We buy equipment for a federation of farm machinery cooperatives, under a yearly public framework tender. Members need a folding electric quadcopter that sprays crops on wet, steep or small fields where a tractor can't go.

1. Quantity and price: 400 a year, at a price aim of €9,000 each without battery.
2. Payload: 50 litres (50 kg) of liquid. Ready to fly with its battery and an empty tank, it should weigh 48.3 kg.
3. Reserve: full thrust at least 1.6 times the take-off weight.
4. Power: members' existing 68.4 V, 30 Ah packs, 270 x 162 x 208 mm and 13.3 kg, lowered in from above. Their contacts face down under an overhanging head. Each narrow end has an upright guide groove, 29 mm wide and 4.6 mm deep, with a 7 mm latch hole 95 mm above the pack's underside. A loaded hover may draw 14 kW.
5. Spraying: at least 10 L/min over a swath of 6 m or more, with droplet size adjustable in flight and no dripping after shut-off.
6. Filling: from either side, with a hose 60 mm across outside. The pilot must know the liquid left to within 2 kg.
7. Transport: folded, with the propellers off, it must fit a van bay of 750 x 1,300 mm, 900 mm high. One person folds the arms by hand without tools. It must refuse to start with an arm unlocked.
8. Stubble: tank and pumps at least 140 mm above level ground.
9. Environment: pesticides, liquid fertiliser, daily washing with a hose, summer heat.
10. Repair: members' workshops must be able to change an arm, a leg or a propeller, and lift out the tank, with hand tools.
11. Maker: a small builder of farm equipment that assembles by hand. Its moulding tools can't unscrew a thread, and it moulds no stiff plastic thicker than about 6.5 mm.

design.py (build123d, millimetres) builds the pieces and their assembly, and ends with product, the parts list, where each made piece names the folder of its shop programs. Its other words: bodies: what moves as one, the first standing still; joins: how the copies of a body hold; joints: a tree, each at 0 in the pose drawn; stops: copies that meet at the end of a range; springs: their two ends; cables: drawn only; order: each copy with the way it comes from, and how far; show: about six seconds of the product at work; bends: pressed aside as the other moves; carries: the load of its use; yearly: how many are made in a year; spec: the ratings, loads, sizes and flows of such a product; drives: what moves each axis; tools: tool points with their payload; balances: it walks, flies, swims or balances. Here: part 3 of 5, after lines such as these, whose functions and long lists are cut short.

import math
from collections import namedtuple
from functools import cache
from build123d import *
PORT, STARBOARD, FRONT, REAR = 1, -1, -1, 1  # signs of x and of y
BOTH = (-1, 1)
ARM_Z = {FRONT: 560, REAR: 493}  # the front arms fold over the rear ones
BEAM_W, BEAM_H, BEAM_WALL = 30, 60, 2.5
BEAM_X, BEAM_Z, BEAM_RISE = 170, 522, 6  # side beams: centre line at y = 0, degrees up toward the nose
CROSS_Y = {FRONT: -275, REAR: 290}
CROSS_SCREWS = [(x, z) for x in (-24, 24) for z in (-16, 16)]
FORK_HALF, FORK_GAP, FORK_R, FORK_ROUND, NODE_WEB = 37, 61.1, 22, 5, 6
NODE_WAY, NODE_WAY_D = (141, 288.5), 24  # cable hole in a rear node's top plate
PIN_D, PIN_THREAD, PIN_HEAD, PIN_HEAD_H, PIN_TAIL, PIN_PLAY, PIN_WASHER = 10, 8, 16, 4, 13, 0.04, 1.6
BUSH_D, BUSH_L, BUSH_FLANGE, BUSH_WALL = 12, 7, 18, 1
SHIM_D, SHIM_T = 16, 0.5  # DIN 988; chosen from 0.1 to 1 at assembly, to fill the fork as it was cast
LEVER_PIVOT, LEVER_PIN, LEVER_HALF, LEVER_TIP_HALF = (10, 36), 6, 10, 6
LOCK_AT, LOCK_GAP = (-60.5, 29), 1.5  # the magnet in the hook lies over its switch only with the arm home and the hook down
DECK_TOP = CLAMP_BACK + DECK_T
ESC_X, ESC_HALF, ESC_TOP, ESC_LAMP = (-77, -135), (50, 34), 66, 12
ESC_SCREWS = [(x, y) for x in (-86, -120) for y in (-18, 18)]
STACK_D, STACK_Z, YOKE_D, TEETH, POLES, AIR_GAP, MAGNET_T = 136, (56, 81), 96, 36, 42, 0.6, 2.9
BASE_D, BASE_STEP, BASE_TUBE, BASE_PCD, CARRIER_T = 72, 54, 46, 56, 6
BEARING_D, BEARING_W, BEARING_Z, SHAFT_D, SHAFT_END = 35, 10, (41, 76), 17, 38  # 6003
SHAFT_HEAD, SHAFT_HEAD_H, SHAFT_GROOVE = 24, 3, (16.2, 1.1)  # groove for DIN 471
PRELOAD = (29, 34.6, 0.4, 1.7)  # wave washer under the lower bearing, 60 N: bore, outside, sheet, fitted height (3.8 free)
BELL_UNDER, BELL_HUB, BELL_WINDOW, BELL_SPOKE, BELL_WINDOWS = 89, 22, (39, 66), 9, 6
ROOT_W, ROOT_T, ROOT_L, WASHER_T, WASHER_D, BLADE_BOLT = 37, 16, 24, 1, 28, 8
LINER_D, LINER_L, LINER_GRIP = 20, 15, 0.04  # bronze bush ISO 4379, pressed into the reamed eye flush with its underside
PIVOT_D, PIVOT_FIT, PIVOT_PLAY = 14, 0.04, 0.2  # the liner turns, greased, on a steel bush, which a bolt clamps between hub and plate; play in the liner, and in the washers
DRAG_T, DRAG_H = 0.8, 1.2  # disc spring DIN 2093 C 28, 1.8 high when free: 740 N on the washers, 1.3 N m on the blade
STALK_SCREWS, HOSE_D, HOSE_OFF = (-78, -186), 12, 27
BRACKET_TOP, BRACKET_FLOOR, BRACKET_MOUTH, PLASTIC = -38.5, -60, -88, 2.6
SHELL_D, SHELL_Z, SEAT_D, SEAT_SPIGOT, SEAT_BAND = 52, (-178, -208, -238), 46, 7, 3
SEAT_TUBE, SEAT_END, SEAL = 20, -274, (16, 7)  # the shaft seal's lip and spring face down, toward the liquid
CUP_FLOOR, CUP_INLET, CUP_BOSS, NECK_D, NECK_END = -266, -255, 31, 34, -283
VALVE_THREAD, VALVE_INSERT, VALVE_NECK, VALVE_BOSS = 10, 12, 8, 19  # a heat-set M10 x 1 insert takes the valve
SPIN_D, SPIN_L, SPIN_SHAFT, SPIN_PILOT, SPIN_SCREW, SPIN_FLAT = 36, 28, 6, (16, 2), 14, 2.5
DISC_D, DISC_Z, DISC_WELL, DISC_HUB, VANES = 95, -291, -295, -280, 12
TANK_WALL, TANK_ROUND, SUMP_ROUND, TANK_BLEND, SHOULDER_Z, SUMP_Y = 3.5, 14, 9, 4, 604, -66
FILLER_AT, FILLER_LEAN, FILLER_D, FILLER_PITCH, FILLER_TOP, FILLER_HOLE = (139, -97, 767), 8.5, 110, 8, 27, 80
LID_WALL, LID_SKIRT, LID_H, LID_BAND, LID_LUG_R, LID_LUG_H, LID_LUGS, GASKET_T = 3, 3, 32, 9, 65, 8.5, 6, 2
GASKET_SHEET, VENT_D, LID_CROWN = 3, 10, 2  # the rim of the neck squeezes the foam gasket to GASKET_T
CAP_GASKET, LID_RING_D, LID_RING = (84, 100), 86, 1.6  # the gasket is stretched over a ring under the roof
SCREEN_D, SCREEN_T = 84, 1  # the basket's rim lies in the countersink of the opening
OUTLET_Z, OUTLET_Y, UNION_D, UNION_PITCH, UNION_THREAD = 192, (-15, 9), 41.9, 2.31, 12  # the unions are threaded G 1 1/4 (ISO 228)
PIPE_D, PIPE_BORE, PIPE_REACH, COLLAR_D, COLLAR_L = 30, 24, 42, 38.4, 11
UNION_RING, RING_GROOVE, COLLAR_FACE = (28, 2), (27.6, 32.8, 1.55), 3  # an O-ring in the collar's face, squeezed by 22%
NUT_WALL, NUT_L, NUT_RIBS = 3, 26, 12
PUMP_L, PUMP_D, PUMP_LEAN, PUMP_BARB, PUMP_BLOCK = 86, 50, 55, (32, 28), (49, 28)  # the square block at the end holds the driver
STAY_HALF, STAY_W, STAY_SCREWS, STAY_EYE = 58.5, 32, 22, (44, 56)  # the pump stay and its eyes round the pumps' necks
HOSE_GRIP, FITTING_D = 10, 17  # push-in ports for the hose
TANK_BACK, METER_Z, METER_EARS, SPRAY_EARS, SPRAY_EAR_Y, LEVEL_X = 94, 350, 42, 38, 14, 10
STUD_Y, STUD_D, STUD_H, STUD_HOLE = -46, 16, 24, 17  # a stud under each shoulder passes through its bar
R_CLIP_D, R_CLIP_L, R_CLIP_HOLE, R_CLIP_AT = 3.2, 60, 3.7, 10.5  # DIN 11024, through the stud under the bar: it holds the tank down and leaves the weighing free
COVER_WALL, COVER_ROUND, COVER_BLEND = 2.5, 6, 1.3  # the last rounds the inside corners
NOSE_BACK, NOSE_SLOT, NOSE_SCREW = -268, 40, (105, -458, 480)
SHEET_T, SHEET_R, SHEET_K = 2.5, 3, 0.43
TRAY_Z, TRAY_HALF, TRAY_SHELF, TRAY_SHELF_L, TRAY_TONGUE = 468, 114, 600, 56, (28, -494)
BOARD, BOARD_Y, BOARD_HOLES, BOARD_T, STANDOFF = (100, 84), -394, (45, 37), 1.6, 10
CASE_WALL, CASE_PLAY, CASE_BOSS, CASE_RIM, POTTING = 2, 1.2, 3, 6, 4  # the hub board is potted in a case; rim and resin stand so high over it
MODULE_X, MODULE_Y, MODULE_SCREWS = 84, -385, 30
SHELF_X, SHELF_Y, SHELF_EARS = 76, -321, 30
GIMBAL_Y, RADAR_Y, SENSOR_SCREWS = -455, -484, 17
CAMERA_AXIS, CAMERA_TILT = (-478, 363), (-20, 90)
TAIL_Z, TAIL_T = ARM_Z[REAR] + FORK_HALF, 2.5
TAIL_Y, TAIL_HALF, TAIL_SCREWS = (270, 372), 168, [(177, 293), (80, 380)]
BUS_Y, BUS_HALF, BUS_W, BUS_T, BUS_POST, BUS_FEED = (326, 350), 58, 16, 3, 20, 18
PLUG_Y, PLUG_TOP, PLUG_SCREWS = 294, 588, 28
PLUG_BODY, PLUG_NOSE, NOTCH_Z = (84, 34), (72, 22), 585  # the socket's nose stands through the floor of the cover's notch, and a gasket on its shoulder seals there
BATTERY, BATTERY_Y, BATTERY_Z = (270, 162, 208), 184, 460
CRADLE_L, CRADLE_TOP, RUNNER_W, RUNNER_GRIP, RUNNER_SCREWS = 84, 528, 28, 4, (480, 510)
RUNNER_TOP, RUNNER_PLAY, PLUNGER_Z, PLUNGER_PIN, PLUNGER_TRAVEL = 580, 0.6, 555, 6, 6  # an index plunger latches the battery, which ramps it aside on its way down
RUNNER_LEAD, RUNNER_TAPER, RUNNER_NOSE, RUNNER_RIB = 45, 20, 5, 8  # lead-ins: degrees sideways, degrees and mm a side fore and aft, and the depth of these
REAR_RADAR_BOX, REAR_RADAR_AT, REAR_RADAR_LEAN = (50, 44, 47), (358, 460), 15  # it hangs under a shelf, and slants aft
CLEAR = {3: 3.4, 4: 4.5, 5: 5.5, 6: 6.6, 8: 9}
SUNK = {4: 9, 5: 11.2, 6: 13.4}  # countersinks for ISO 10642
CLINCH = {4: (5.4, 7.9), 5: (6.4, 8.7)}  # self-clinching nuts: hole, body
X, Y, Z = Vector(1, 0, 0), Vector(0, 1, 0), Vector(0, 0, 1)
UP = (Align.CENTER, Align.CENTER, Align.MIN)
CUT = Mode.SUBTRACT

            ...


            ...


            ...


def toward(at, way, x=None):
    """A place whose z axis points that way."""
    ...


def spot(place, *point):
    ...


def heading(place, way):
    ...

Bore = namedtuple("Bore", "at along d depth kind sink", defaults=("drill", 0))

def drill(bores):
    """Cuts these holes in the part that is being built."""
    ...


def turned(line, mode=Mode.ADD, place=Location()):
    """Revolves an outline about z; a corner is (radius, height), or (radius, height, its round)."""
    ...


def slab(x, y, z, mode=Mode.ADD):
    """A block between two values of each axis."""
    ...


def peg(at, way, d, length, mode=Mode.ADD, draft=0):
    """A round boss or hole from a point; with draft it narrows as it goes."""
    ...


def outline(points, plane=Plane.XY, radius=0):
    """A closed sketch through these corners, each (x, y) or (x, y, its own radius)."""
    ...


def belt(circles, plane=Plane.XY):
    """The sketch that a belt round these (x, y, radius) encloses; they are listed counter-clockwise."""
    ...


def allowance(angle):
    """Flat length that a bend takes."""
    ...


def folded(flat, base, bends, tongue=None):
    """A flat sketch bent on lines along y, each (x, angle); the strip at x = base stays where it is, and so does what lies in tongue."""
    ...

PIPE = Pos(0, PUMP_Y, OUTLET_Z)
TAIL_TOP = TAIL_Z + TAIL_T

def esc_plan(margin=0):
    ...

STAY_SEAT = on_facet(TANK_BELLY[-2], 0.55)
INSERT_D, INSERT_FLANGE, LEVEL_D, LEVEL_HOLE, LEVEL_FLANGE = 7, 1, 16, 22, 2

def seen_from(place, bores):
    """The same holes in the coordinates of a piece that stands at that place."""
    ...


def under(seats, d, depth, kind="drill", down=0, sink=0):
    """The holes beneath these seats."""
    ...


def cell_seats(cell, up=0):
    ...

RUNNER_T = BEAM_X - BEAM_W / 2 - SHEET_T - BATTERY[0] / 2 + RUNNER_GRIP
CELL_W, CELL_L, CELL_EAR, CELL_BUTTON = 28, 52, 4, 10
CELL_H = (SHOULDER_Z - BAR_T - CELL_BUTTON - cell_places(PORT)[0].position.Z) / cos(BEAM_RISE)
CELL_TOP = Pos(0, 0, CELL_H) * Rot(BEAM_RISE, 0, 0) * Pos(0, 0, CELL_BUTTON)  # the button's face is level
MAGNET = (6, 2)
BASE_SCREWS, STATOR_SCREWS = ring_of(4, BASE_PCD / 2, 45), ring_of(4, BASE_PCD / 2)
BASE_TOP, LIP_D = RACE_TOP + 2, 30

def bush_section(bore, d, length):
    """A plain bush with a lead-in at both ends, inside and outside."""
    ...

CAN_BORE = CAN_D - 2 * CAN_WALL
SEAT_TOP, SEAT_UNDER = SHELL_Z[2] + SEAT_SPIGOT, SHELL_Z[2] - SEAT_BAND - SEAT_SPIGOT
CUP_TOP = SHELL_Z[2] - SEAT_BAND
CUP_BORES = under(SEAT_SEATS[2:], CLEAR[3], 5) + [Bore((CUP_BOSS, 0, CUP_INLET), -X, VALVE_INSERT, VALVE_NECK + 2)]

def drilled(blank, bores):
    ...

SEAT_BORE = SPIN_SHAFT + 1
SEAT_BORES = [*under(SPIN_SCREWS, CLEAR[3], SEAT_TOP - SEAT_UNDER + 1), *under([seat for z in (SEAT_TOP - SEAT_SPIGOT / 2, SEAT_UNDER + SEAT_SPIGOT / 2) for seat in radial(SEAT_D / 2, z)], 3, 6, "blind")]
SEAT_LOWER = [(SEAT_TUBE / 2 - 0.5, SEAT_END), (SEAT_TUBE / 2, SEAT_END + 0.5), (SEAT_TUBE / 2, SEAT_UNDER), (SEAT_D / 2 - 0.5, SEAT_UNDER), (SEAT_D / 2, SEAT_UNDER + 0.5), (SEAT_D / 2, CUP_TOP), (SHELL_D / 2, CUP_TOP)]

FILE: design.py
SEAT_UPPER = [(SEAT_D / 2 - 0.5, SEAT_TOP), (SEAT_D / 2, SEAT_TOP - 0.5), (SEAT_D / 2, SHELL_Z[2]), (SHELL_D / 2, SHELL_Z[2])]
SEAL_BACK = SEAT_END + SEAL[1] + 0.5
SEAL_SEAT = [(SEAL[0] / 2 + 0.4, SEAT_END), (SEAL[0] / 2, SEAT_END + 0.8), (SEAL[0] / 2, SEAL_BACK), (SEAT_BORE / 2, SEAL_BACK)]
PILOT_SEAT = [(SPIN_PILOT[0] / 2 + 0.03, SEAT_TOP), (SPIN_PILOT[0] / 2 + 0.03, SEAT_TOP - SPIN_PILOT[1] - 0.3), (SEAT_BORE / 2, SEAT_TOP - SPIN_PILOT[1] - 0.3)]


def make_motor_seat():
    with BuildPart() as seat:
        turned(SEAT_LOWER + SEAT_UPPER[::-1] + PILOT_SEAT + SEAL_SEAT[::-1])
        drill(SEAT_BORES)
    return seat.part


def cup_inlet():
    """Cored under the size of the insert's hole."""
    return Solid.make_cone(VALVE_INSERT / 2 - 0.7, VALVE_INSERT / 2 - 0.1, 40, Plane((SEAT_D / 2 + 1, 0, CUP_INLET), z_dir=X))


def cup_moulding():
    R, r, neck, w = SHELL_D / 2, SEAT_D / 2 + 0.05, NECK_D / 2, PLASTIC
    with BuildPart() as cup:
        turned([(0, CUP_TOP), (R - 0.14, CUP_TOP), (R, CUP_INLET), (R - 0.14, CUP_FLOOR + 2), (neck + 0.2, CUP_FLOOR - 1, 1.5), (neck, NECK_END), (0, NECK_END)])
        peg((r - 3, 0, CUP_INLET), X, VALVE_BOSS, CUP_BOSS - r + 3)  # for the valve's insert
        turned([(0, CUP_TOP), (r + 0.08, CUP_TOP), (r - 0.15, CUP_FLOOR + w + 1.5, 1.5), (neck - w + 0.2, CUP_FLOOR + w - 1.5), (neck - w, NECK_END), (0, NECK_END)], CUT)
        add(cup_inlet(), mode=CUT)
    return cup.part


def make_feed_cup(): return drilled(cup_moulding(), CUP_BORES)


DISC_T, SHAFT_TIP, VANE_TOP, VANE_R, VANE_ROOT = 2.2, -289, -281, (27, 38), 0.8
DISC_LIP = DISC_Z + DISC_T + 1.5  # the mist leaves through the slit under it


def make_spray_disc():
    R, top = DISC_D / 2, DISC_Z + DISC_T
    with BuildPart() as disc:
        turned([(3.5, DISC_WELL), (23, DISC_WELL, 4), (27, DISC_Z, 2), (R, DISC_Z), (R, top), (26, top), (22, DISC_WELL + DISC_T, 2), (6.2, DISC_WELL + DISC_T, 1.2), (6, DISC_HUB),
                (CLEAR[3] / 2, DISC_HUB), (CLEAR[3] / 2, SHAFT_TIP - 3), (3.5, SHAFT_TIP - 3)])
        with BuildSketch(Plane.XY.offset(top)):  # vanes fling the liquid to the rim
            with PolarLocations(sum(VANE_R) / 2, VANES):
                Rectangle(VANE_R[1] - VANE_R[0], 1.8)
        extrude(amount=VANE_TOP - top, taper=1)
        fillet(disc.edges().filter_by(GeomType.LINE).filter_by_position(Axis.Z, top - 0.01, top + 0.01).filter_by(Plane.XY), VANE_ROOT)
        with BuildSketch(Plane.XY.offset(SHAFT_TIP)):  # the shaft's seat, with its flat
            Circle(SPIN_SHAFT / 2 + 0.06)
            with Locations((SPIN_FLAT + 0.06, 0)):
                Rectangle(2, SPIN_SHAFT, align=(Align.MIN, Align.CENTER), mode=CUT)
        extrude(amount=DISC_HUB - SHAFT_TIP, mode=CUT)
    return disc.part


def make_disc_cover():
    R, top, lip, mouth = DISC_D / 2, VANE_TOP + 2, DISC_LIP, NECK_D / 2 + 1.5  # the feed cup's neck dips into the mouth
    with BuildPart() as cover:
        turned([(mouth, top), (VANE_R[1] + 2, top), (R, lip + 1), (R, lip), (R - 2, lip), (VANE_R[1] + 1.6, VANE_TOP - 1, 1), (VANE_R[1] + 0.6, VANE_TOP - 1), (VANE_R[1] + 0.6, VANE_TOP, 0.6), (mouth, VANE_TOP)])
    return cover.part


# ---------------------------------------------------------------- Plumbing; a union's z points out of the pipe's end

def ring(inner, outer, height):
    with BuildPart() as washer:
        turned([(inner / 2, 0), (outer / 2, 0), (outer / 2, height), (inner / 2, height)])
    return washer.part


def tee_bores():
    """Toward the two pumps, the service plug and the tank; each widens as it goes."""
    length = 2 * PIPE_REACH
    return [Solid.make_cone(d / 2, d / 2 + length * tan(0.6), length, Plane((0, 0, 0), z_dir=way)) for way, d in zip((X, -X, Y, -Y), (PIPE_BORE - 1.5,) * 2 + (PIPE_BORE,) * 2)]


PIPE_END, SPRUE_PAD = PIPE_REACH - COLLAR_FACE, 0.5


def make_outlet_tee():
    with BuildPart() as tee:
        for way in (X, Y):
            peg(way * -PIPE_END, way, PIPE_D, 2 * PIPE_END)
        peg((0, 0, 0), Z, 8, PIPE_D / 2 + SPRUE_PAD, draft=2)
        for bore in tee_bores():
            add(bore, mode=CUT)
    return tee.part


def make_union_collar():
    r, (inner, outer, depth) = PIPE_D / 2 + 0.05, RING_GROOVE
    with BuildPart() as collar:
        turned([(PIPE_BORE / 2, -COLLAR_FACE), (PIPE_BORE / 2, 0), (inner / 2, 0), (inner / 2, -depth), (outer / 2, -depth), (outer / 2, 0),
                (COLLAR_D / 2, 0), (COLLAR_D / 2 - 0.15, -COLLAR_L), (r + 0.08, -COLLAR_L), (r, -COLLAR_FACE)])
    return collar.part


NUT_BACK = -COLLAR_L - NUT_WALL
NUT_MOUTH = NUT_BACK + NUT_L


def make_union_nut():
    r = UNION_D / 2
    with BuildPart() as nut:
        turned([(r, NUT_MOUTH), (r + NUT_WALL, NUT_MOUTH), (r + NUT_WALL, NUT_BACK + 1), (r + NUT_WALL - 1, NUT_BACK), (PIPE_D / 2 + 0.3, NUT_BACK), (PIPE_D / 2 + 0.3, -COLLAR_L), (r, -COLLAR_L)])
        with BuildSketch(Plane.XY.offset(NUT_MOUTH)):
            with PolarLocations(r + NUT_WALL, NUT_RIBS):
                Rectangle(3, 2.6)
        extrude(amount=2 - NUT_L)
    return nut.part


PLUG_L, STRAINER_D, STRAINER_SEAT = 23, 22, 6


def make_service_plug():
    r, crown = UNION_D / 2, STRAINER_SEAT + 2.5
    with BuildPart() as plug:
        turned([(0, STRAINER_SEAT), (STRAINER_D / 2 + 0.05, STRAINER_SEAT), (STRAINER_D / 2 + 0.05, 0), (r - 1, 0), (r, 1), (r, PLUG_L), (r - 4, PLUG_L), (r - 4, 3), (14, 3), (14, crown), (0, crown)])
        for turn in (0, 90):  # finger ribs
            with BuildSketch(Plane.XY.offset(crown)):
                Rectangle(26, 2, rotation=turn)
            extrude(amount=PLUG_L - crown)
    return plug.part

def make_cap_gasket(): return ring(*CAP_GASKET, GASKET_SHEET)


# ---------------------------------------------------------------- Trays and brackets

CORNER = SHEET_R + SHEET_T  # from a right-angled bend's start to the outer face of its flange
TRAY_BACK = CROSS_Y[FRONT] - BEAM_W / 2
TRAY = toward((0, TRAY_BACK, TRAY_Z), Z, -Y)  # the flat's x runs forward
TRAY_TOP, TRAY_FRONT = TRAY_Z + SHEET_T, TRAY_BACK - NOSE_SCREW[1] - COVER_WALL
BOARD_SCREWS = [(u * BOARD_HOLES[0], v * BOARD_HOLES[1]) for u in BOTH for v in BOTH]
STANDOFFS = [(x, BOARD_Y + y) for x, y in BOARD_SCREWS]
MODULE_HOLES = [(side * MODULE_X, MODULE_Y + way * MODULE_SCREWS) for side in BOTH for way in BOTH]
SENSOR_HOLES = [(side * SENSOR_SCREWS, y) for y in (-372, -416, GIMBAL_Y, RADAR_Y) for side in BOTH]  # terrain radar, gimbal, front radar
SHELF_HOLES = [(x + way * SHELF_EARS, SHELF_Y) for x in (-SHELF_X, 0, SHELF_X) for way in BOTH]


def tray_wall(z):
    """The flat's x of a height on the tray's back wall."""
    return CORNER - allowance(90) - (z - TRAY_Z - CORNER)


TRAY_BENDS = [(CORNER - allowance(90) / 2, 90), (tray_wall(TRAY_SHELF - CORNER) - allowance(90) / 2, 90), (TRAY_FRONT - CORNER + allowance(90) / 2, 90)]
TRAY_WAY, TRAY_GROMMET = (0, -309), (12, 8, 3)  # passes the terrain radar's lead
TRAY_TAB = (96, 20)  # inner edge and height of the tabs for the nose's screws
TRAY_BORES = seen_from(TRAY, [*[Bore((x, y, TRAY_SHELF), -Z, CLINCH[4][0], SHEET_T + 1) for x, y in SHELF_HOLES],
                              *[Bore((side * NOSE_SCREW[0], TRAY_BACK - TRAY_FRONT, NOSE_SCREW[2]), Y, CLINCH[4][0], SHEET_T + 1) for side in BOTH]])


def tray_flat():
    shelf, edge = tray_wall(TRAY_SHELF - CORNER) - allowance(90) - TRAY_SHELF_L + CORNER, TRAY_FRONT - CORNER - 2
    tab, tip = TRAY_FRONT - 2 * CORNER + allowance(90) + TRAY_TAB[1], TRAY_BACK - TRAY_TONGUE[1]
    half = [(shelf, TRAY_HALF, 4), (tab, TRAY_HALF, 3), (tab, TRAY_TAB[0], 3), (edge, TRAY_TAB[0], 1.5), (edge, TRAY_TONGUE[0], 4), (tip, TRAY_TONGUE[0], 5)]
    with BuildSketch() as flat:
        add(outline(half + [(x, -y, r) for x, y, r in half[::-1]]))
        for holes, d in ((STANDOFFS, CLEAR[3]), (MODULE_HOLES + SENSOR_HOLES, CLEAR[4]), ([TRAY_WAY], TRAY_GROMMET[0])):
            with Locations(*[(TRAY_BACK - y, x) for x, y in holes]):
                Circle(d / 2, mode=CUT)
        with Locations(*[(tray_wall(ARM_Z[FRONT] + z), x) for x, z in CROSS_SCREWS]):
            Circle(CLEAR[5] / 2, mode=CUT)
    return flat.sketch


def make_nose_tray():
    tongue = outline([(TRAY_FRONT - 20, -60), (300, -60), (300, 60), (TRAY_FRONT - 20, 60)])
    return drilled(folded(tray_flat(), 50, TRAY_BENDS, tongue), TRAY_BORES)


CRADLE_HALF = BEAM_X - BEAM_W / 2
CRADLE = Pos(0, BATTERY_Y, BATTERY_Z - SHEET_T)
CRADLE_BENDS = [(way * (CRADLE_HALF - CORNER + allowance(90) / 2), 90) for way in BOTH]


def cradle_flat():
    def leg(z):
        return CRADLE_HALF - 2 * CORNER + allowance(90) + z - CRADLE.position.Z

    with BuildSketch() as flat:
        RectangleRounded(2 * leg(CRADLE_TOP), CRADLE_L, 8)
        with GridLocations(92, 1, 3, 1):
            RectangleRounded(68, 40, 12, mode=CUT)
        with Locations(*[(way * leg(z), 0) for way in BOTH for z in RUNNER_SCREWS]):
            Circle(CLEAR[5] / 2, mode=CUT)
    return flat.sketch


def make_battery_cradle(): return folded(cradle_flat(), 0, CRADLE_BENDS)


RUNNER_Z, RUNNER_RISE = (BATTERY_Z + 8, RUNNER_TOP), RUNNER_T / 2 * tan(RUNNER_LEAD)
RUNNER_BORES = [*[Bore((0, 0, z), X, CLEAR[5], RUNNER_T + 1, sink=SUNK[5]) for z in RUNNER_SCREWS], Bore((RUNNER_T, 0, PLUNGER_Z), -X, 12, RUNNER_T + 2, "tap")]


def runner_flank(z):
    """How far from the middle a tapered flank lies at that height."""
    return RUNNER_W / 2 - RUNNER_NOSE - (z - RUNNER_TOP + RUNNER_RISE) * tan(RUNNER_TAPER)


TAPER_Z = (RUNNER_TOP - RUNNER_RISE - 20, RUNNER_TOP + 2)  # both lie clear of the bar


def make_battery_runner():
    with BuildPart() as runner:
        extrude(outline([(0, RUNNER_Z[0]), (RUNNER_T, RUNNER_Z[0]), (RUNNER_T, RUNNER_TOP + RUNNER_RISE), (0, RUNNER_TOP - RUNNER_RISE)], Plane.XZ), RUNNER_W / 2, both=True)
        for way in BOTH:
            extrude(outline([*[(way * runner_flank(z), z) for z in TAPER_Z], (way * runner_flank(TAPER_Z[0]), TAPER_Z[1])], Plane.YZ), RUNNER_RIB, mode=CUT)
        drill(RUNNER_BORES)
    return runner.part


STAY = STAY_SEAT * Pos(0, 0, INSERT_FLANGE)
STAY_BENDS = [(way * (STAY_HALF - CORNER + allowance(90) / 2), 90) for way in BOTH]


def stay_flat():
    _, y, z = spot(STAY.inverse(), *PIPE.position)
    root = STAY_HALF - CORNER + allowance(90) + 2
    eye = root - 2 - CORNER + z
    with BuildSketch() as flat:
        add(belt([(root, -STAY_W / 2, 0), (eye, y, STAY_EYE[1] / 2), (root, STAY_W / 2, 0)]))
        with Locations((eye, y)):
            Circle(STAY_EYE[0] / 2, mode=CUT)
        mirror(about=Plane.YZ)
        Rectangle(2 * root, STAY_W)
        with GridLocations(2 * STAY_SCREWS, 1, 2, 1):
            Circle(CLEAR[4] / 2, mode=CUT)
    return flat.sketch


def make_pump_stay(): return folded(stay_flat(), 0, STAY_BENDS)


RADAR_ARM = toward((0, CROSS_Y[REAR] + BEAM_W / 2, ARM_Z[REAR]), Y, -Z)  # the flat's x runs down
RADAR_SCREWS, RADAR_HALF, RADAR_TOP = 16, 33, 25
RADAR_BEND = ARM_Z[REAR] - REAR_RADAR_AT[1] - CORNER + allowance(90) / 2
RADAR_BENDS = [(RADAR_BEND, 90)]
RADAR_HOLES = [(way * RADAR_SCREWS, REAR_RADAR_AT[0]) for way in BOTH]


def radar_flat():
    holes = RADAR_BEND + allowance(90) / 2 - CORNER + REAR_RADAR_AT[0] - RADAR_ARM.position.Y
    end = holes + REAR_RADAR_BOX[1] / 2
    with BuildSketch() as flat:
        add(outline([(-RADAR_TOP, -RADAR_HALF), (end, -RADAR_HALF), (end, RADAR_HALF), (-RADAR_TOP, RADAR_HALF)], radius=6))
        with Locations(*[(z, x) for x, z in CROSS_SCREWS]):
            Circle(CLEAR[5] / 2, mode=CUT)
        with Locations(*[(holes, x) for x, _ in RADAR_HOLES]):
            Circle(CLEAR[4] / 2, mode=CUT)
    return flat.sketch


def make_radar_bracket(): return folded(radar_flat(), 0, RADAR_BENDS)


BUS_POSTS = [(side * BUS_HALF, y) for y in BUS_Y for side in BOTH]
BUS_FEEDS = [(way * BUS_FEED, y) for way, y in zip(BOTH, BUS_Y)]  # plus, minus
BUS_Z, LUG_T = TAIL_TOP + BUS_POST, 2
TAIL_WAY, TAIL_GROMMET = (116, 340), (20, 15, 3)  # passes the leads of the tank and the rear radar
PLUG_HOLES = [(side * PLUG_SCREWS, PLUG_Y) for side in BOTH]
TAIL_NUTS = [(side * TAIL_SCREWS[1][0], TAIL_SCREWS[1][1]) for side in BOTH]
TAIL_BORES = [Bore((x, y, TAIL_T), -Z, CLINCH[5][0], TAIL_T + 1) for x, y in TAIL_NUTS]


def tail_flat():
    (x0, y0), (x1, y1) = TAIL_SCREWS
    half = [(x0 + 8, TAIL_Y[0]), (x0 + 8, y0 + 10), (TAIL_HALF, y0 + 22), (TAIL_HALF, TAIL_Y[1] - 10), (TAIL_HALF - 10, TAIL_Y[1]), (x1 + 22, TAIL_Y[1]), (x1 + 10, y1 + 9), (x1 - 10, y1 + 9), (x1 - 22, TAIL_Y[1])]
    with BuildSketch() as flat:
        add(outline(half + [(-x, y) for x, y in half[::-1]], radius=3))
        for holes, d in (([(side * x0, y0) for side in BOTH] + PLUG_HOLES, CLEAR[5]), (BUS_POSTS, CLEAR[6]), ([(side * NODE_WAY[0], NODE_WAY[1]) for side in BOTH], NODE_WAY_D + 0.4), ([TAIL_WAY], TAIL_GROMMET[0])):
            with Locations(*holes):
                Circle(d / 2, mode=CUT)
    return flat.sketch


def make_tail_deck():
    flat = tail_flat()
    with BuildPart() as deck:
        extrude(flat, TAIL_T)
        drill(TAIL_BORES)
    return deck.part


def bus_flat():
    with BuildSketch() as flat:
        SlotCenterToCenter(2 * BUS_HALF, BUS_W)
        with Locations((-BUS_HALF, 0), (-BUS_FEED, 0), (BUS_HALF, 0)):
            Circle(CLEAR[6] / 2, mode=CUT)
    return flat.sketch


def make_bus_bar():
    flat = bus_flat()
    with BuildPart() as bar:
        extrude(flat, BUS_T)
    return bar.part


def make_hub_board():
    with BuildPart() as board:
        with BuildSketch():
            RectangleRounded(*BOARD, 3)
            with Locations(*BOARD_SCREWS):
                Circle(1.6, mode=CUT)
        extrude(amount=BOARD_T)
    return board.part


HUB_PLUGS = {  # plugs on the hub board: x, y, ways. They are sealed JST JWPF; the supply has a Micro-Fit, which goes nowhere else, and no 8-way plug carries 12 V
    "rear starboard motor": (-28, 33, 8), "rear starboard lock": (-16, 33, 3), "terrain radar": (0, 33, 4), "rear port lock": (16, 33, 3), "rear port motor": (28, 33, 8),
    "radio": (-42, 19, 6), "front starboard motor": (-28, 19, 8), "front starboard lock": (-16, 19, 3), "satellite receiver": (-5.5, 19, 4),
    "rear radar": (5.5, 19, 4), "front port lock": (16, 19, 3), "front port motor": (28, 19, 8), "weighing box": (42, 19, 4),
    "power module": (-30, -32, "2x2"), "front radar": (-14, -32, 4), "camera": (0, -32, 6), "flight controller": (15, -32, 4), "throttles": (30, -32, 8)}
PLUG_SIZES = {3: (8.5, 9.1), 4: (8.5, 11.1), 6: (12.9, 9.9), 8: (12.9, 11.9), "2x2": (10.4, 9)}
BOARD_Z = TRAY_TOP + STANDOFF + CASE_WALL + CASE_BOSS
CASE_UNDER, CASE_TOP = -CASE_BOSS - CASE_WALL, BOARD_T + CASE_RIM  # from the board's underside


def case_form(wall, top):
    """The inside of the hub board's case up to that height, or what lies within that wall round it."""
    with BuildPart() as form:
        with BuildSketch(Plane.XY.offset(-CASE_BOSS - wall)):
            RectangleRounded(*(size + 2 * (CASE_PLAY + wall) for size in BOARD), 3 + wall)
        extrude(amount=top + CASE_BOSS + wall, taper=-1)
        fillet(form.faces().sort_by(Axis.Z)[0].edges(), CASE_WALL / 2 + wall)
    return form.part


def make_hub_case():
    outside, inside = case_form(CASE_WALL, CASE_TOP), case_form(0, CASE_TOP)
    with BuildPart() as box:
        add(outside)
        add(inside, mode=CUT)
        for x, y in BOARD_SCREWS:
            peg((x, y, -CASE_BOSS), Z, 7, CASE_BOSS, draft=1)
        drill([Bore((x, y, 0), -Z, CLEAR[3], 1 - CASE_UNDER) for x, y in BOARD_SCREWS])
    return box.part


def make_hub_potting():
    """It is poured round the board, its small parts and the plugs' pins; only the plugs' bodies stand out."""
    pour, board = case_form(0, BOARD_T + POTTING), make_hub_board()
    with BuildPart() as resin:
        add(pour)
        add(board, mode=CUT)
        for x, y in BOARD_SCREWS:
            peg((x, y, -CASE_BOSS), Z, 7, CASE_BOSS + BOARD_T + POTTING, CUT)
        for x, y, ways in HUB_PLUGS.values():
            with Locations((x, y, BOARD_T)):
                Box(*PLUG_SIZES[ways], POTTING, align=UP, mode=CUT)
    return resin.part


# ---------------------------------------------------------------- Standard parts

HEADS = {  # diameter, height and key of the head, by standard and thread
    "ISO4762": {3: (5.5, 3, 2.5), 4: (7, 4, 3), 5: (8.5, 5, 4), 6: (10, 6, 5)},
    "ISO7380": {3: (5.7, 1.65, 2), 4: (7.6, 2.2, 2.5), 5: (9.5, 2.75, 3), 6: (10.5, 3.3, 4)},
    "ISO10642": {4: (8.96, 2.48, 2.5), 5: (11.2, 3.1, 3), 6: (13.4, 3.7, 4)}}
NUTS = {3: (5.5, 2.4, 4), 4: (7, 3.2, 5), 5: (8, 4.7, 6.2), 8: (13, 6.8, 9.2)}  # ISO 10511: across flats, hexagon, height


@cache
def make_screw(name):
    standard, size = name.split(" M")
    d, length = map(int, size.split("x"))
    (head, h, key), r = HEADS[standard][d], d / 2
    top, line = {"ISO4762": (h, [(0, h), (head / 2 - h / 10, h), (head / 2, h * 0.9), (head / 2, 0), (r, 0)]),
                 "ISO7380": (h, [(0, h), (key * 0.64, h), (head * 0.36, h * 0.7), (head * 0.46, h * 0.4), (head / 2, h * 0.15), (head / 2, 0), (r, 0)]),
                 "ISO10642": (0, [(0, 0), (head / 2, 0), (r, -h)])}[standard]
    with BuildPart() as screw:
        turned(line + [(r, d / 8 - length), (r - d / 8, -length), (0, -length)])
        with BuildSketch(Plane.XY.offset(top)):
            RegularPolygon(key / 2, 6, major_radius=False)
        extrude(amount=-0.6 * h, mode=CUT)
    return screw.part


def make_stop_screw():
    with BuildPart() as screw:
        turned([(0, 0), (2.5, 0), (2.5, -9.4), (1.9, -10), (0, -10)])
        with BuildSketch():
            RegularPolygon(1.25, 6, major_radius=False)
        extrude(amount=-3.9, mode=CUT)
    return screw.part


@cache
def make_lock_nut(d):
    flats, body, height = NUTS[d]
    with BuildPart() as nut:
        with BuildSketch():
            RegularPolygon(flats / 2, 6, major_radius=False)
        extrude(amount=body)
        turned([(0, body), (0.47 * flats, body), (0.4 * flats, height), (0, height)])
        Hole(d / 2)
    return nut.part


@cache
def make_dowel(d, length):
    with BuildPart() as dowel:
        Cylinder(d / 2, length, align=UP)
        chamfer(dowel.edges().filter_by(GeomType.CIRCLE), d / 10)
    return dowel.part


def make_magnet():
    with BuildPart() as magnet:
        Cylinder(MAGNET[0] / 2, MAGNET[1], align=UP)
    return magnet.part


def make_hinge_bush():
    r, R, end = PIN_D / 2, BUSH_D / 2, BUSH_WALL - BUSH_L
    with BuildPart() as bush:
        turned([(r + 0.6, BUSH_WALL), (BUSH_FLANGE / 2, BUSH_WALL), (BUSH_FLANGE / 2, 0), (R, 0), (R, end + 0.6), (R - 0.2, end), (r, end), (r, 0.4)])
    return bush.part


RACE_D = 22.8


def make_bearing_inner_ring(): return ring(SHAFT_D, RACE_D, BEARING_W)


def make_bearing_outer_ring():
    r, seal, R, w = RACE_D / 2 + 0.2, LIP_D / 2 - 0.3, BEARING_D / 2, BEARING_W
    with BuildPart() as outer:
        turned([(r, 0.3), (seal, 0.3), (seal, 0), (R - 0.3, 0), (R, 0.3), (R, w - 0.3), (R - 0.3, w), (seal, w), (seal, w - 0.3), (r, w - 0.3)])
    return outer.part


def make_shaft_circlip():
    r = SHAFT_GROOVE[0] / 2
    with BuildPart() as clip:
        with BuildSketch():
            with Locations((0, 0.5)):
                Circle(r + 1.8)
            with Locations((0, -r)):
                Rectangle(10, 8)
            Circle(r + 3.8, mode=Mode.INTERSECT)
            Circle(r, mode=CUT)
            Rectangle(3.3, 2 * r, align=(Align.CENTER, Align.MAX), mode=CUT)
            with Locations((-3.3, -r - 1.5), (3.3, -r - 1.5)):
                Circle(0.85, mode=CUT)
        extrude(amount=1)
    return clip.part


SEAT_WASHER = 0.5


def make_blade_washer(): return ring(PIVOT_D + PIVOT_PLAY, WASHER_D, WASHER_T)
def make_hinge_shim(): return ring(PIN_D, SHIM_D, SHIM_T)
def make_hinge_washer(): return ring(PIN_THREAD + 0.4, 2 * PIN_THREAD, PIN_WASHER)
def make_seat_washer(): return ring(3.2, 7, SEAT_WASHER)
def make_valve_insert(): return ring(VALVE_THREAD, VALVE_INSERT, VALVE_NECK)


def make_blade_liner():
    with BuildPart() as liner:
        turned(bush_section(PIVOT_D, LINER_D, LINER_L))
    return liner.part


def make_blade_spring():
    r, R = (PIVOT_D + PIVOT_PLAY) / 2, WASHER_D / 2
    with BuildPart() as disc:
        turned([(r, 0), (R, DRAG_H - DRAG_T), (R, DRAG_H), (r, DRAG_T)])
    return disc.part


def make_preload_washer():
    bore, outside, sheet, height = PRELOAD
    rims = [Edge.make_spline([(d / 2 * cos(a), d / 2 * sin(a), (height - sheet) * (1 + cos(3 * a)) / 2) for a in range(0, 360, 10)], periodic=True) for d in (bore, outside)]
    with BuildPart() as washer:
        extrude(Face.make_surface_from_curves(*rims), sheet, dir=Z)
    return washer.part


def make_tank_clip():
    """The straight leg lies along x, in the stud's hole; the other leg springs round the stud."""
    grip, loop, bend, y = (STUD_D + R_CLIP_D) / 2 + 0.05, 2.4 * R_CLIP_D, 2 * R_CLIP_D, 3.2 * R_CLIP_D
    x = math.sqrt((grip + bend) ** 2 - y ** 2)
    back = -x - math.sqrt((bend + loop) ** 2 - (y - loop) ** 2)
    f, g, tip = loop / (loop + bend), grip / (grip + bend), R_CLIP_L + back - loop - R_CLIP_D / 2
    with BuildPart() as clip:
        with BuildLine() as wire:
            run = Line((tip, 0), (back, 0))
            for end in ((back - f * (x + back), loop + f * (y - loop)), (-g * x, g * y), (g * x, g * y), (x + 0.77 * bend, y - 0.64 * bend)):
                run = TangentArc(run @ 1, end, tangent=run % 1)
        with BuildSketch(Plane((tip, 0, 0), z_dir=-X)):
            Circle(R_CLIP_D / 2)
        sweep(path=wire.line)
        chamfer(clip.faces().filter_by(Plane.YZ).sort_by(Axis.X)[-1].edges(), R_CLIP_D / 5)
    return clip.part


def make_shaft_seal():
    r, R, w = SPIN_SHAFT / 2, SEAL[0] / 2, SEAL[1]
    with BuildPart() as seal:
        turned([(R - 0.3, 0), (R, 0.7), (R, w - 0.7), (R - 0.3, w), (R - 1.3, w), (R - 1.4, 2), (r + 2.1, 2), (r + 2.3, w - 0.4), (r + 1.6, w - 0.4), (r, 5), (r + 1.4, 2), (r + 1.5, 0)])
    return seal.part


def make_rivet_nut():
    with BuildPart() as nut:
        turned([(2.8, 0), (3.95, 0), (3.45, -0.6), (3.45, -12.1), (3.05, -12.5), (2.5, -12.5), (2.5, -7), (2.8, -7)])  # before its neck is folded
    return nut.part


def make_clinch_nut(d):
    shank, body = CLINCH[d]
    with BuildPart() as nut:
        turned([(d / 2, -0.9), (shank / 2, -0.9), (shank / 2, 0), (body / 2, 0), (body / 2, 2), (d / 2, 2)])
    return nut.part


def make_grommet(hole, bore, panel):
    r, lip = hole / 2, hole / 2 + 2.5
    with BuildPart() as grommet:
        turned([(bore / 2, 2), (lip - 0.8, 2), (lip, 1), (lip, 0), (r, 0), (r, -panel), (r + 0.7, -panel), (r - 0.5, -panel - 2), (bore / 2, -panel - 2)])
    return grommet.part


def make_snap_bush():
    r, grip = NODE_WAY_D / 2, TAIL_T + FORK_HALF - FORK_GAP / 2 + 0.05
    with BuildPart() as bush:
        turned([(r - 0.2, 1.5), (r + 2, 1.5), (r + 2, 0), (r, 0), (r, -grip), (r + 0.4, -grip), (r - 0.4, -grip - 1.5), (r - 1, -grip - 1.5), (r - 1, 0.7)])
        with Locations((0, 0, -1)), PolarLocations(r, 4):  # slits leave four fingers
            Box(6, 4, 2 * grip, align=(Align.CENTER, Align.CENTER, Align.MAX), mode=CUT)
    return bush.part


def make_union_seal():
    bore, cord = UNION_RING
    with BuildPart() as seal:
        Torus((bore + cord) / 2, cord / 2)
    return seal.part


def make_standoff():
    with BuildPart() as standoff:
        with BuildSketch():
            RegularPolygon(2.75, 6, major_radius=False)
            Circle(1.5, mode=CUT)
        extrude(amount=STANDOFF)
    return standoff.part


LUG_L, LUG_TUBE, LUG_AXIS = 26, 7.6, 4


def make_cable_lug():
    with BuildPart() as lug:
        with BuildSketch():
            Circle(5.5)
            Rectangle(14, 7, align=(Align.MIN, Align.CENTER))
            Circle(3.2, mode=CUT)
        extrude(amount=LUG_T)
        peg((11, 0, LUG_AXIS), X, LUG_TUBE, LUG_L - 11)
        peg((LUG_L, 0, LUG_AXIS), -X, 5.5, 10, CUT)
    return lug.part


POST_H, POST_THREAD = BUS_POST - LUG_T, 8.5


def make_bus_insulator():
    with BuildPart() as post:
        turned([(0, 0), (9, 0), (9, 4), (7.5, 6), (7.5, POST_H - 6), (9, POST_H - 4), (9, POST_H), (0, POST_H)])
        peg((0, 0, 0), Z, 6, POST_THREAD, CUT)
        peg((0, 0, POST_H), -Z, 6, POST_THREAD, CUT)
    return post.part


INSERT_L, INSERT_THREAD = 11, 9


def make_tank_insert():
    with BuildPart() as insert:
        turned([(2, INSERT_FLANGE), (6, INSERT_FLANGE), (6, 0), (INSERT_D / 2, 0), (INSERT_D / 2, 0.5 - INSERT_L), (INSERT_D / 2 - 0.5, -INSERT_L), (0, -INSERT_L), (0, -INSERT_THREAD), (2, -INSERT_THREAD)])
    return insert.part


# ---------------------------------------------------------------- Bought units

def tapped(points, way, d, depth):
    """Cuts the tapped holes of a bought unit."""
    for point in points:
        peg(point, way, d, depth, CUT)


def case(size, radius=4, at=(0, 0, 0), mode=Mode.ADD):
    """A moulded case with rounded corners, standing on its underside."""
    with BuildSketch(Plane(at)) as plan:
        RectangleRounded(size[0], size[1], radius)
    extrude(plan.sketch, size[2], mode=mode)


PLUG_H = 9


def socket(at, way, d=9):
    """A sealed, keyed socket with its plug."""
    turned([(0, -1), (d / 2 + 1, -1), (d / 2 + 1, 2), (d / 2, 2), (d / 2, PLUG_H - 2), (d / 2 - 1.5, PLUG_H), (0, PLUG_H)], place=toward(at, way))


def screw_head(at, way, d=5):
    """The pan head of a screw in a bought unit's case."""
    turned([(0, -1), (d / 2, -1), (d / 2, 0.8), (d / 2 - 0.8, 1.6), (d / 5, 1.6), (d / 5, 0.5), (0, 0.5)], place=toward(at, way))


def hose_port(at, way):
    """A push-in port whose floor lies at that point."""
    turned([(4.5, -3), (FITTING_D / 2, -3), (FITTING_D / 2, HOSE_GRIP - 1), (FITTING_D / 2 - 1, HOSE_GRIP), (HOSE_D / 2 + 0.1, HOSE_GRIP), (HOSE_D / 2 + 0.1, 0), (4.5, 0)], place=toward(at, way))


def ears(span, width, thickness, hole, y=0):
    with BuildSketch(Plane((0, y, 0))) as plan:
        SlotCenterToCenter(2 * span, width)
        with GridLocations(2 * span, 1, 2, 1):
            Circle(hole / 2, mode=CUT)
    extrude(plan.sketch, thickness)


def make_stator():
    (z0, z1), r = STACK_Z, STACK_D / 2
    with BuildPart() as stator:
        with BuildSketch(Plane.XY.offset(BASE_STEP)):  # carrier
            Circle(YOKE_D / 2 + 1)
            Circle(BASE_TUBE / 2 + 0.03, mode=CUT)
            with Locations(*STATOR_SCREWS):
                Circle(CLEAR[4] / 2, mode=CUT)
            with PolarLocations(40, 8, 22.5):
                Circle(6, mode=CUT)
        extrude(amount=CARRIER_T)
        turned([(0, BASE_STEP), (BASE_TUBE / 2 + 0.8, BASE_STEP), (0, BASE_STEP + BASE_TUBE / 2 + 0.8)], CUT)
        with BuildSketch(Plane.XY.offset(z0)):  # laminations
            Circle(YOKE_D / 2 + 5)
            Circle(YOKE_D / 2, mode=CUT)
            with PolarLocations(r - 1.1, TEETH):
                Rectangle(1.8, 9.6)
        extrude(amount=z1 - z0)
        with BuildSketch(Plane.XY.offset(z0 - 5)):  # coils
            with PolarLocations((YOKE_D / 2 + 4 + r - 1.8) / 2, TEETH):
                Rectangle(r - 1.8 - YOKE_D / 2 - 4, 8)
        extrude(amount=z1 - z0 + 10)
    return stator.part


def make_magnet_ring():
    (z0, z1), R = STACK_Z, CAN_BORE / 2 - 0.04
    with BuildPart() as magnets:
        turned([(R - 0.8, z0), (R, z0), (R, BELL_UNDER), (R - 0.8, BELL_UNDER)])  # the cage that spaces them
        with BuildSketch(Plane.XY.offset(z0)):
            with PolarLocations(STACK_D / 2 + AIR_GAP + (MAGNET_T - 0.4) / 2, POLES):
                Rectangle(MAGNET_T - 0.4, 8.4)
        extrude(amount=z1 - z0)
    return magnets.part


ESC_POWER, ESC_SIGNAL = (-83, 43), (-93, -41.5)  # sockets on the controller's underside, beside the deck
ESC_SEAM, ESC_HEADS = -126, (-83, (52, 61))  # the joint of its end cap; the screws in its flanks: x, heights


def make_motor_controller():
    flank = Vector(ESC_HALF[1] - ESC_HALF[0], ESC_X[0] - ESC_X[1]).normalized()
    half = ESC_HALF[0] + (ESC_HEADS[0] - ESC_X[0]) * -flank.X / flank.Y
    with BuildPart() as seam:
        slab((ESC_SEAM - 0.5, ESC_SEAM + 0.5), (-60, 60), (DECK_TOP, ESC_TOP))
        extrude(outline(esc_plan(-0.8), Plane.XY.offset(DECK_TOP)), ESC_TOP - DECK_TOP - 0.8, mode=CUT)
    with BuildPart() as esc:
        extrude(outline(esc_plan(), Plane.XY.offset(DECK_TOP), 4), ESC_TOP - DECK_TOP)
        add(seam.part, mode=CUT)
        socket((*ESC_SIGNAL, DECK_TOP), -Z, 6)
        for way in BOTH:
            socket((ESC_POWER[0], way * ESC_POWER[1], DECK_TOP), -Z)
            for z in ESC_HEADS[1]:
                screw_head((ESC_HEADS[0], way * half, z), (flank.X, way * flank.Y, 0))
        with Locations((sum(ESC_X) / 2, 0, ESC_TOP)):  # cooling fins
            with GridLocations(1, 6.5, 1, 9):
                Box(50, 3.5, 14, mode=CUT)
        tapped([(x, y, DECK_TOP) for x, y in ESC_SCREWS], Z, 4, 9)
    return esc.part


def make_arm_lamp():
    with BuildPart() as lamp:
        extrude(outline([(ESC_X[1], DECK_TOP), (ESC_X[1] - ESC_LAMP, DECK_TOP, 9), (ESC_X[1] - ESC_LAMP, ESC_TOP - 3, 9), (ESC_X[1], ESC_TOP - 3)], Plane.XZ), 20, both=True)
    return lamp.part


SPIN_SOCKET = (4, 4)


def make_atomizer_motor():
    top = SEAT_TOP + SPIN_L
    with BuildPart() as motor:
        turned([(SPIN_SHAFT / 2 + 0.03, SEAT_TOP - SPIN_PILOT[1]), (SPIN_PILOT[0] / 2, SEAT_TOP - SPIN_PILOT[1]), (SPIN_PILOT[0] / 2, SEAT_TOP), (SPIN_D / 2, SEAT_TOP), (SPIN_D / 2, top - 3), (SPIN_D / 2 - 3, top), (0, top),
                (0, top - 3), (SPIN_SHAFT / 2 + 0.03, top - 3), (SPIN_SHAFT / 2 + 0.03, top - 5.5), (9.3, top - 5.5), (9.3, SEAT_TOP + 5.5), (SPIN_SHAFT / 2 + 0.03, SEAT_TOP + 5.5)])
        socket((*SPIN_SOCKET, top), Z, 7)
        tapped([(way * SPIN_SCREW, 0, SEAT_TOP) for way in BOTH], Z, 3, 9)
    return motor.part


def make_atomizer_shaft():
    top = SEAT_TOP + SPIN_L
    with BuildPart() as shaft:
        peg((0, 0, SHAFT_TIP), Z, SPIN_SHAFT, top - 3.5 - SHAFT_TIP)
        peg((0, 0, SEAT_TOP + 5.6), Z, 18, SPIN_L - 11.2)  # magnet rotor
        slab((SPIN_FLAT, 5), (-5, 5), (SHAFT_TIP, DISC_HUB + 1), CUT)
        tapped([(0, 0, SHAFT_TIP)], Z, 3, 9)
    return shaft.part


VALVE_NUT, VALVE_BODY, VALVE_BORE = (15, 3), 14, 5.5  # the hexagon of its swivel stud; its body; its passage
VALVE_X, VALVE_TOP = CUP_BOSS + VALVE_NUT[1] + VALVE_BODY / 2, -230
COIL_AT = (VALVE_X, 13.5, CUP_INLET + 12)


def make_spray_valve():
    """The stud is tightened on its O-ring, and the body then swivels upright."""
    with BuildPart() as valve:
        case((VALVE_BODY, VALVE_BODY, VALVE_TOP - CUP_INLET + 5), 3, (VALVE_X, 0, CUP_INLET - 7))
        with BuildSketch(Plane.YZ.offset(CUP_BOSS)):
            with Locations((0, CUP_INLET)):
                RegularPolygon(VALVE_NUT[0] / 2, 6, major_radius=False)
        extrude(amount=VALVE_NUT[1])
        peg((CUP_BOSS, 0, CUP_INLET), -X, VALVE_THREAD, VALVE_NECK)
        hose_port((VALVE_X, 0, VALVE_TOP), Z)
        peg((VALVE_X, VALVE_BODY / 2 - 1, COIL_AT[2]), Y, VALVE_BODY, 13)  # coil
        peg((VALVE_X, 0, VALVE_TOP), -Z, 6, VALVE_TOP - CUP_INLET + 3, CUT)
        peg((VALVE_X, 0, CUP_INLET), -X, VALVE_BORE, VALVE_X - CUP_BOSS + VALVE_NECK, CUT)
    return valve.part


PUMP_SOCKET = (PUMP_BLOCK[0] / 2, 0, PUMP_L - 10)  # on the block's upper face


def make_pump():
    r, (barb, at), (side, length) = PUMP_D / 2, PUMP_BARB, PUMP_BLOCK
    fins = [(r - dr, 40 + 6 * k + dz) for k in range(3) for dr, dz in ((4, 0), (1, 0), (1, 3), (4, 3))]
    with BuildPart() as pump:
        case((side, side, length), 2, (0, 0, PUMP_L - length))
        chamfer(pump.faces().sort_by(Axis.Z)[-1].edges(), 1)
        turned([(0, 0), (UNION_D / 2, 0), (UNION_D / 2, 18), (r, 18), (r, 37), (r - 4, 37), *fins, (r - 4, PUMP_L - length), (0, PUMP_L - length)])
        socket(PUMP_SOCKET, X, 7)
        peg((0, 0, at), X, 9, barb)
        hose_port((barb, 0, at), X)
        turned([(0, 0), (PIPE_BORE / 2, 0), (PIPE_BORE / 2, 20), (21, 20), (21, 32.5), (4.03, 32.5), (4.03, 40), (11.3, 40), (11.3, 70), (4.03, 70), (4.03, 75), (0, 75)], CUT)
        peg((0, 0, at), X, 6.5, barb, CUT)
    return pump.part


def make_impeller():
    with BuildPart() as impeller:
        turned([(0, 24), (4, 24), (4, 30), (18, 30), (18, 32), (4, 32), (4, 40.1), (11, 40.1), (11, 69.9), (4, 69.9), (4, 74.5), (0, 74.5)])
        with BuildSketch(Plane.XY.offset(21)):
            with PolarLocations(12, 6):
                Rectangle(11, 1.6, rotation=25)
        extrude(amount=9)
    return impeller.part


def make_strainer():
    r, rim, tip = STRAINER_D / 2, PIPE_BORE / 2 - 0.15, -6 - 2 * PIPE_REACH  # the rim seats in the tank's outlet, so that nothing passes by the mesh
    with BuildPart() as strainer:
        turned([(r - 0.6, STRAINER_SEAT), (r, STRAINER_SEAT), (r, tip + 6), (rim, tip + 5), (rim, tip + 0.5), (rim - 0.5, tip), (r - 0.6, tip)])
        with Locations((0, 0, -PIPE_REACH)):  # the mesh
            with PolarLocations(STRAINER_D / 2, 12):
                Box(4, 3, 56, mode=CUT)
    return strainer.part


def make_filler_screen():
    r = FILLER_HOLE / 2 - 0.2
    with BuildPart() as screen:
        turned([(SCREEN_D / 2, 0), (r - SCREEN_T, 0), (r - SCREEN_T, -4), (r - 7, -49), (0, -49), (0, -50), (r - 6, -50), (r, -4), (r, r - SCREEN_D / 2)])
        with Locations((0, 0, -27)):  # the mesh
            with PolarLocations(r - 4, 20):
                Box(12, 5, 34, mode=CUT)
    return screen.part


def make_cap_vent():
    with BuildPart() as vent:
        turned([(2.5, 1.5), (7, 1.5), (8, 0), (VENT_D / 2, 0), (VENT_D / 2, -LID_CROWN), (VENT_D / 2 + 0.3, -LID_CROWN), (VENT_D / 2 - 0.4, -LID_CROWN - 2), (2.5, -LID_CROWN - 2)])
    return vent.part


METER_PIPE, METER_BARB, METER_AXIS, EAR_T = 14, 38, 17, 3


def make_flow_meter():
    with BuildPart() as meter:
        ears(METER_EARS, 14, EAR_T, CLEAR[4])
        for side in BOTH:
            peg((side * 19, 0, 0), Z, 36, 30)
            peg((side * METER_PIPE, -30, METER_AXIS), Y, 18, 60)
            peg((side * METER_PIPE, -METER_BARB, METER_AXIS), Y, 9, 2 * METER_BARB)
            peg((side * METER_PIPE, -METER_BARB, METER_AXIS), Y, 6.5, 2 * METER_BARB, CUT)
            for way in BOTH:
                hose_port((side * METER_PIPE, way * METER_BARB, METER_AXIS), Y * way)
        slab((-8, 8), (-16, 16), (0, 24))
    return meter.part


SPRAY_BOX, SPRAY_SOCKETS, SPRAY_PLUG = (64, 50, 11), (-20, -10, 0), 7  # its leads leave sideways, and lie along the tank's floor


def make_spray_hub():
    width, length, height = SPRAY_BOX
    with BuildPart() as hub:
        ears(SPRAY_EARS, 14, EAR_T, CLEAR[4], SPRAY_EAR_Y)
        case(SPRAY_BOX, 2)
        for side in BOTH:
            for y in SPRAY_SOCKETS:
                socket((side * width / 2, y, height / 2), X * side, SPRAY_PLUG)
        socket((LEVEL_X, length / 2, height / 2), Y, SPRAY_PLUG)
    return hub.part

def make_level_switch():
    with BuildPart() as switch:
        turned([(0, 9), (9, 9), (12, 4), (12, LEVEL_FLANGE), (LEVEL_D / 2, LEVEL_FLANGE), (LEVEL_D / 2, -8), (3, -8), (3, -12), (7.5, -12), (7.5, -32), (3, -32), (3, -42), (0, -42)])
    return switch.part


def make_level_seal():
    """The switch's stem spreads it by a fifth of its wall, and so swells its lip behind the tank's floor."""
    r, hole = LEVEL_D / 2 - 0.7, LEVEL_HOLE / 2
    with BuildPart() as seal:
        turned([(r, LEVEL_FLANGE), (hole + 3, LEVEL_FLANGE), (hole + 3, 0), (hole, 0), (hole, -TANK_WALL), (hole + 0.8, -TANK_WALL - 0.3), (hole - 0.8, -TANK_WALL - 4), (r, -TANK_WALL - 4)])
    return seal.part


def make_load_cell():
    with BuildPart() as cell:
        case((CELL_W, CELL_L, CELL_EAR))
        case((CELL_W, 30, CELL_H - 2))
        turned([(0, -4 - CELL_BUTTON), (13, -4 - CELL_BUTTON), (13, -1), (12, 0), (0, 0)], place=CELL_TOP)
        tapped([CELL_TOP.position], heading(CELL_TOP, -Z), 5, 9)
        drill(under(cell_seats(Pos(0, 0, CELL_EAR)), CLEAR[5], CELL_EAR + 1))
    return cell.part


LOCK_BARREL = FORK_HALF - LEVER_HALF - LOCK_GAP


def make_lock_switch():
    with BuildPart() as switch:
        peg((0, 0, 0), -Z, 8, LOCK_BARREL)
        with BuildSketch():
            RegularPolygon(6.5, 6, major_radius=False)
        extrude(amount=4)
        peg((0, 0, 4), Z, 10, 7)
    return switch.part


MODULE = (54, 84)


def tray_module(height, fins):
    """A sealed unit on the tray: screwed from below, with its sockets at the back."""
    with BuildPart() as module:
        case((*MODULE, height))
        with Locations((0, 0, height)):
            with GridLocations(5, 1, fins, 1):
                Box(2.6, MODULE[1] - 14, 10, mode=CUT)
        for x in (-17, 0, 17):
            socket((x, MODULE[1] / 2, 13), Y)
        tapped([(0, way * MODULE_SCREWS, 0) for way in BOTH], Z, 4, 9)
    return module.part


def make_flight_controller(): return tray_module(32, 9)
def make_power_module(): return tray_module(28, 7)


CELL_SOCKETS = (-18, -9, 9, 18)


def shelf_module(height, radius, sockets):
    with BuildPart() as module:
        ears(SHELF_EARS, 12, EAR_T, CLEAR[4])
        case((48, 44, height), radius)
        for x in sockets:
            socket((x, -22, 7), -Y, 6)
    return module.part


def make_radio(): return shelf_module(16, 4, (-14, 0, 14))
def make_satellite_receiver(): return shelf_module(22, 20, (0,))
def make_weighing_box(): return shelf_module(16, 2, CELL_SOCKETS + (0,))


def sensor_holes(*rows):
    return [(x, y, TRAY_Z) for row in rows for x, y in SENSOR_HOLES[2 * row:2 * row + 2]]


def make_terrain_radar():
    with BuildPart() as radar:
        case((76, 104, TRAY_Z - 408), 8, (0, -384, 408))
        case((66, 92, 23), 5, (0, -390, 385))
        for side in BOTH:  # the joint of its shells, and the screws of its radome
            slab((side * 37.2, side * 38), (-411, -410), (408, TRAY_Z), CUT)
            for y in (-412, -390):
                screw_head((side * 33, y, 399), X * side)
        socket((0, -332, 452), Y)
        tapped(sensor_holes(0, 1), -Z, 4, 9)
    return radar.part


def make_front_radar():
    with BuildPart() as radar:
        extrude(outline([(-500, 397, 3), (-472, 397, 3), (-472, TRAY_Z), (-493, TRAY_Z), (-493, 453), (-500, 453, 2)], Plane.YZ), 27, both=True)
        tapped(sensor_holes(3), -Z, 4, 9)
    return radar.part


def make_rear_radar():
    (width, depth, height), (y, top) = REAR_RADAR_BOX, REAR_RADAR_AT
    slant = height * tan(REAR_RADAR_LEAN)
    with BuildPart() as radar:
        extrude(outline([(y - depth / 2, top), (y + depth / 2, top), (y + depth / 2 + slant, top - height), (y - depth / 2 + slant, top - height)], Plane.YZ), width / 2, both=True)
        chamfer(radar.edges(), 1)
        tapped([(*hole, top) for hole in RADAR_HOLES], -Z, 4, 9)
    return radar.part


CAMERA = Pos(0, *CAMERA_AXIS)
YOKE, CAMERA_R, CAMERA_HALF, LAMP_X = (24, 29), 24, 52, 38
CAMERA_EYES = [(-LAMP_X, 2 - CAMERA_R, 0), (0, -2 - CAMERA_R, -4), (LAMP_X, 2 - CAMERA_R, 0)]  # a lens between two lamps


def make_gimbal():
    y, z = CAMERA_AXIS
    with BuildPart() as gimbal:
        case((2 * YOKE[0], 26, TRAY_Z - 398), 3, (0, GIMBAL_Y, 398))  # the servo
        for side in BOTH:
            extrude(belt([(y, z, 9), (GIMBAL_Y, 410, 8)], Plane.YZ.offset(side * YOKE[0])), side * (YOKE[1] - YOKE[0]))
        peg((-YOKE[1], y, z), X, 8, 2 * YOKE[1])
        tapped(sensor_holes(2), -Z, 4, 9)
    return gimbal.part


def make_camera():
    half = [(CAMERA_R, 16), (CAMERA_R - 6, CAMERA_HALF - 6), (CAMERA_R - 11, CAMERA_HALF), (0, CAMERA_HALF)]
    slot = [(0, 0), (-40 * cos(25), 40 * sin(25)), (0, 50), (50, 50), (50, -50), (-40 * cos(60), -40 * sin(60))]
    with BuildPart() as camera:
        turned([(r, -x) for r, x in half[::-1]] + half, place=toward((0, 0, 0), X))
        for side in BOTH:  # the yoke's arms swing in these slots
            extrude(outline(slot, Plane.YZ.offset(side * (YOKE[0] - 0.3))), side * (YOKE[1] - YOKE[0] + 0.6), mode=CUT)
            peg((side * (YOKE[0] - 0.3), 0, 0), X * side, 24, YOKE[1] - YOKE[0] + 0.6, CUT)
        for eye, d in zip(CAMERA_EYES, (14, 22, 14)):
            peg(eye, Y, d, 18)
        peg((-YOKE[1], 0, 0), X, 8.1, 2 * YOKE[1], CUT)
    return camera.part


def make_camera_glass():
    with BuildPart() as glass:
        turned([(0, 0), (5, 0), (5, 0.8), (3, 1.6), (0, 2)])
    return glass.part


BLADE_CONTACTS, CONTACT_H, CONTACT_ROOT, OUTLETS_Z = (-32, -24, -16, -8, 8, 16, 24, 32), 22, 20, 574
CONTACT_SLOT, CONTACT_MOUTH = (5, 21, 26), (3.8, 3)  # in the battery's head: its spring contacts let a blade float 0.9 mm each way, so that the runners take the side loads
PLUG_SHOULDER = NOTCH_Z - COVER_WALL - GASKET_T


def make_battery_socket():
    with BuildPart() as plug:
        case((*PLUG_BODY, PLUG_SHOULDER - TAIL_TOP), 4, (0, PLUG_Y, TAIL_TOP))
        case((*PLUG_NOSE, PLUG_TOP - TAIL_TOP), 2, (0, PLUG_Y, TAIL_TOP))
        case((64, 54, BUS_POST), 4, (0, 334, TAIL_TOP))
        case((2 * BUS_HALF + BUS_W, 3, 18), 1, (0, sum(BUS_Y) / 2, BUS_Z - 6))  # a barrier between the bars
        for side in BOTH:  # fused outlets for the power module and the tank
            socket((side * PLUG_BODY[0] / 2, PLUG_Y, OUTLETS_Z), X * side)
        for x in BLADE_CONTACTS:
            slab((x - 1, x + 1), (PLUG_Y - 9, PLUG_Y + 9), (PLUG_TOP - CONTACT_ROOT, PLUG_TOP), CUT)
        tapped([(x, y, TAIL_TOP) for x, y in PLUG_HOLES], Z, 5, 10)
        tapped([(x, y, BUS_Z) for x, y in BUS_FEEDS], -Z, 6, 12)
    return plug.part


def make_socket_blade():
    with BuildPart() as blade:
        slab((-1, 1), (-9, 9), (-CONTACT_ROOT, CONTACT_H))
        chamfer(blade.faces().sort_by(Axis.Z)[-1].edges(), 0.6)
    return blade.part


def make_battery_contact():
    """Its two leaves pinch a blade; their tips lie behind the lips of the slot."""
    r, top, leaf, (mouth, lip) = CONTACT_SLOT[0] / 2, CONTACT_SLOT[2], 0.5, CONTACT_MOUTH
    half = [(r, top), (r, top - 3), (0.8 + leaf, 9), (mouth / 2 + leaf, lip), (mouth / 2, lip), (0.8, 9), (r - leaf, top - 3), (r - leaf, top - leaf)]
    with BuildPart() as contact:
        extrude(outline(half + [(-x, z) for x, z in half[::-1]], Plane.XZ), CONTACT_SLOT[1] / 2, both=True)
    return contact.part


PLUNGER = toward((BATTERY[0] / 2 - RUNNER_GRIP + RUNNER_T, BATTERY_Y, PLUNGER_Z), X)
PLUNGER_THREAD, PLUNGER_HEX, SAFETY_HEX = 20, 7, 3
PLUNGER_KNOB, SAFETY_KNOB = [(7.7, 0), (7.7, 8), (12.5, 14), (12.5, 18), (7, 24)], [(6, 0), (6, 2), (9, 4), (9, 6), (7, 7)]
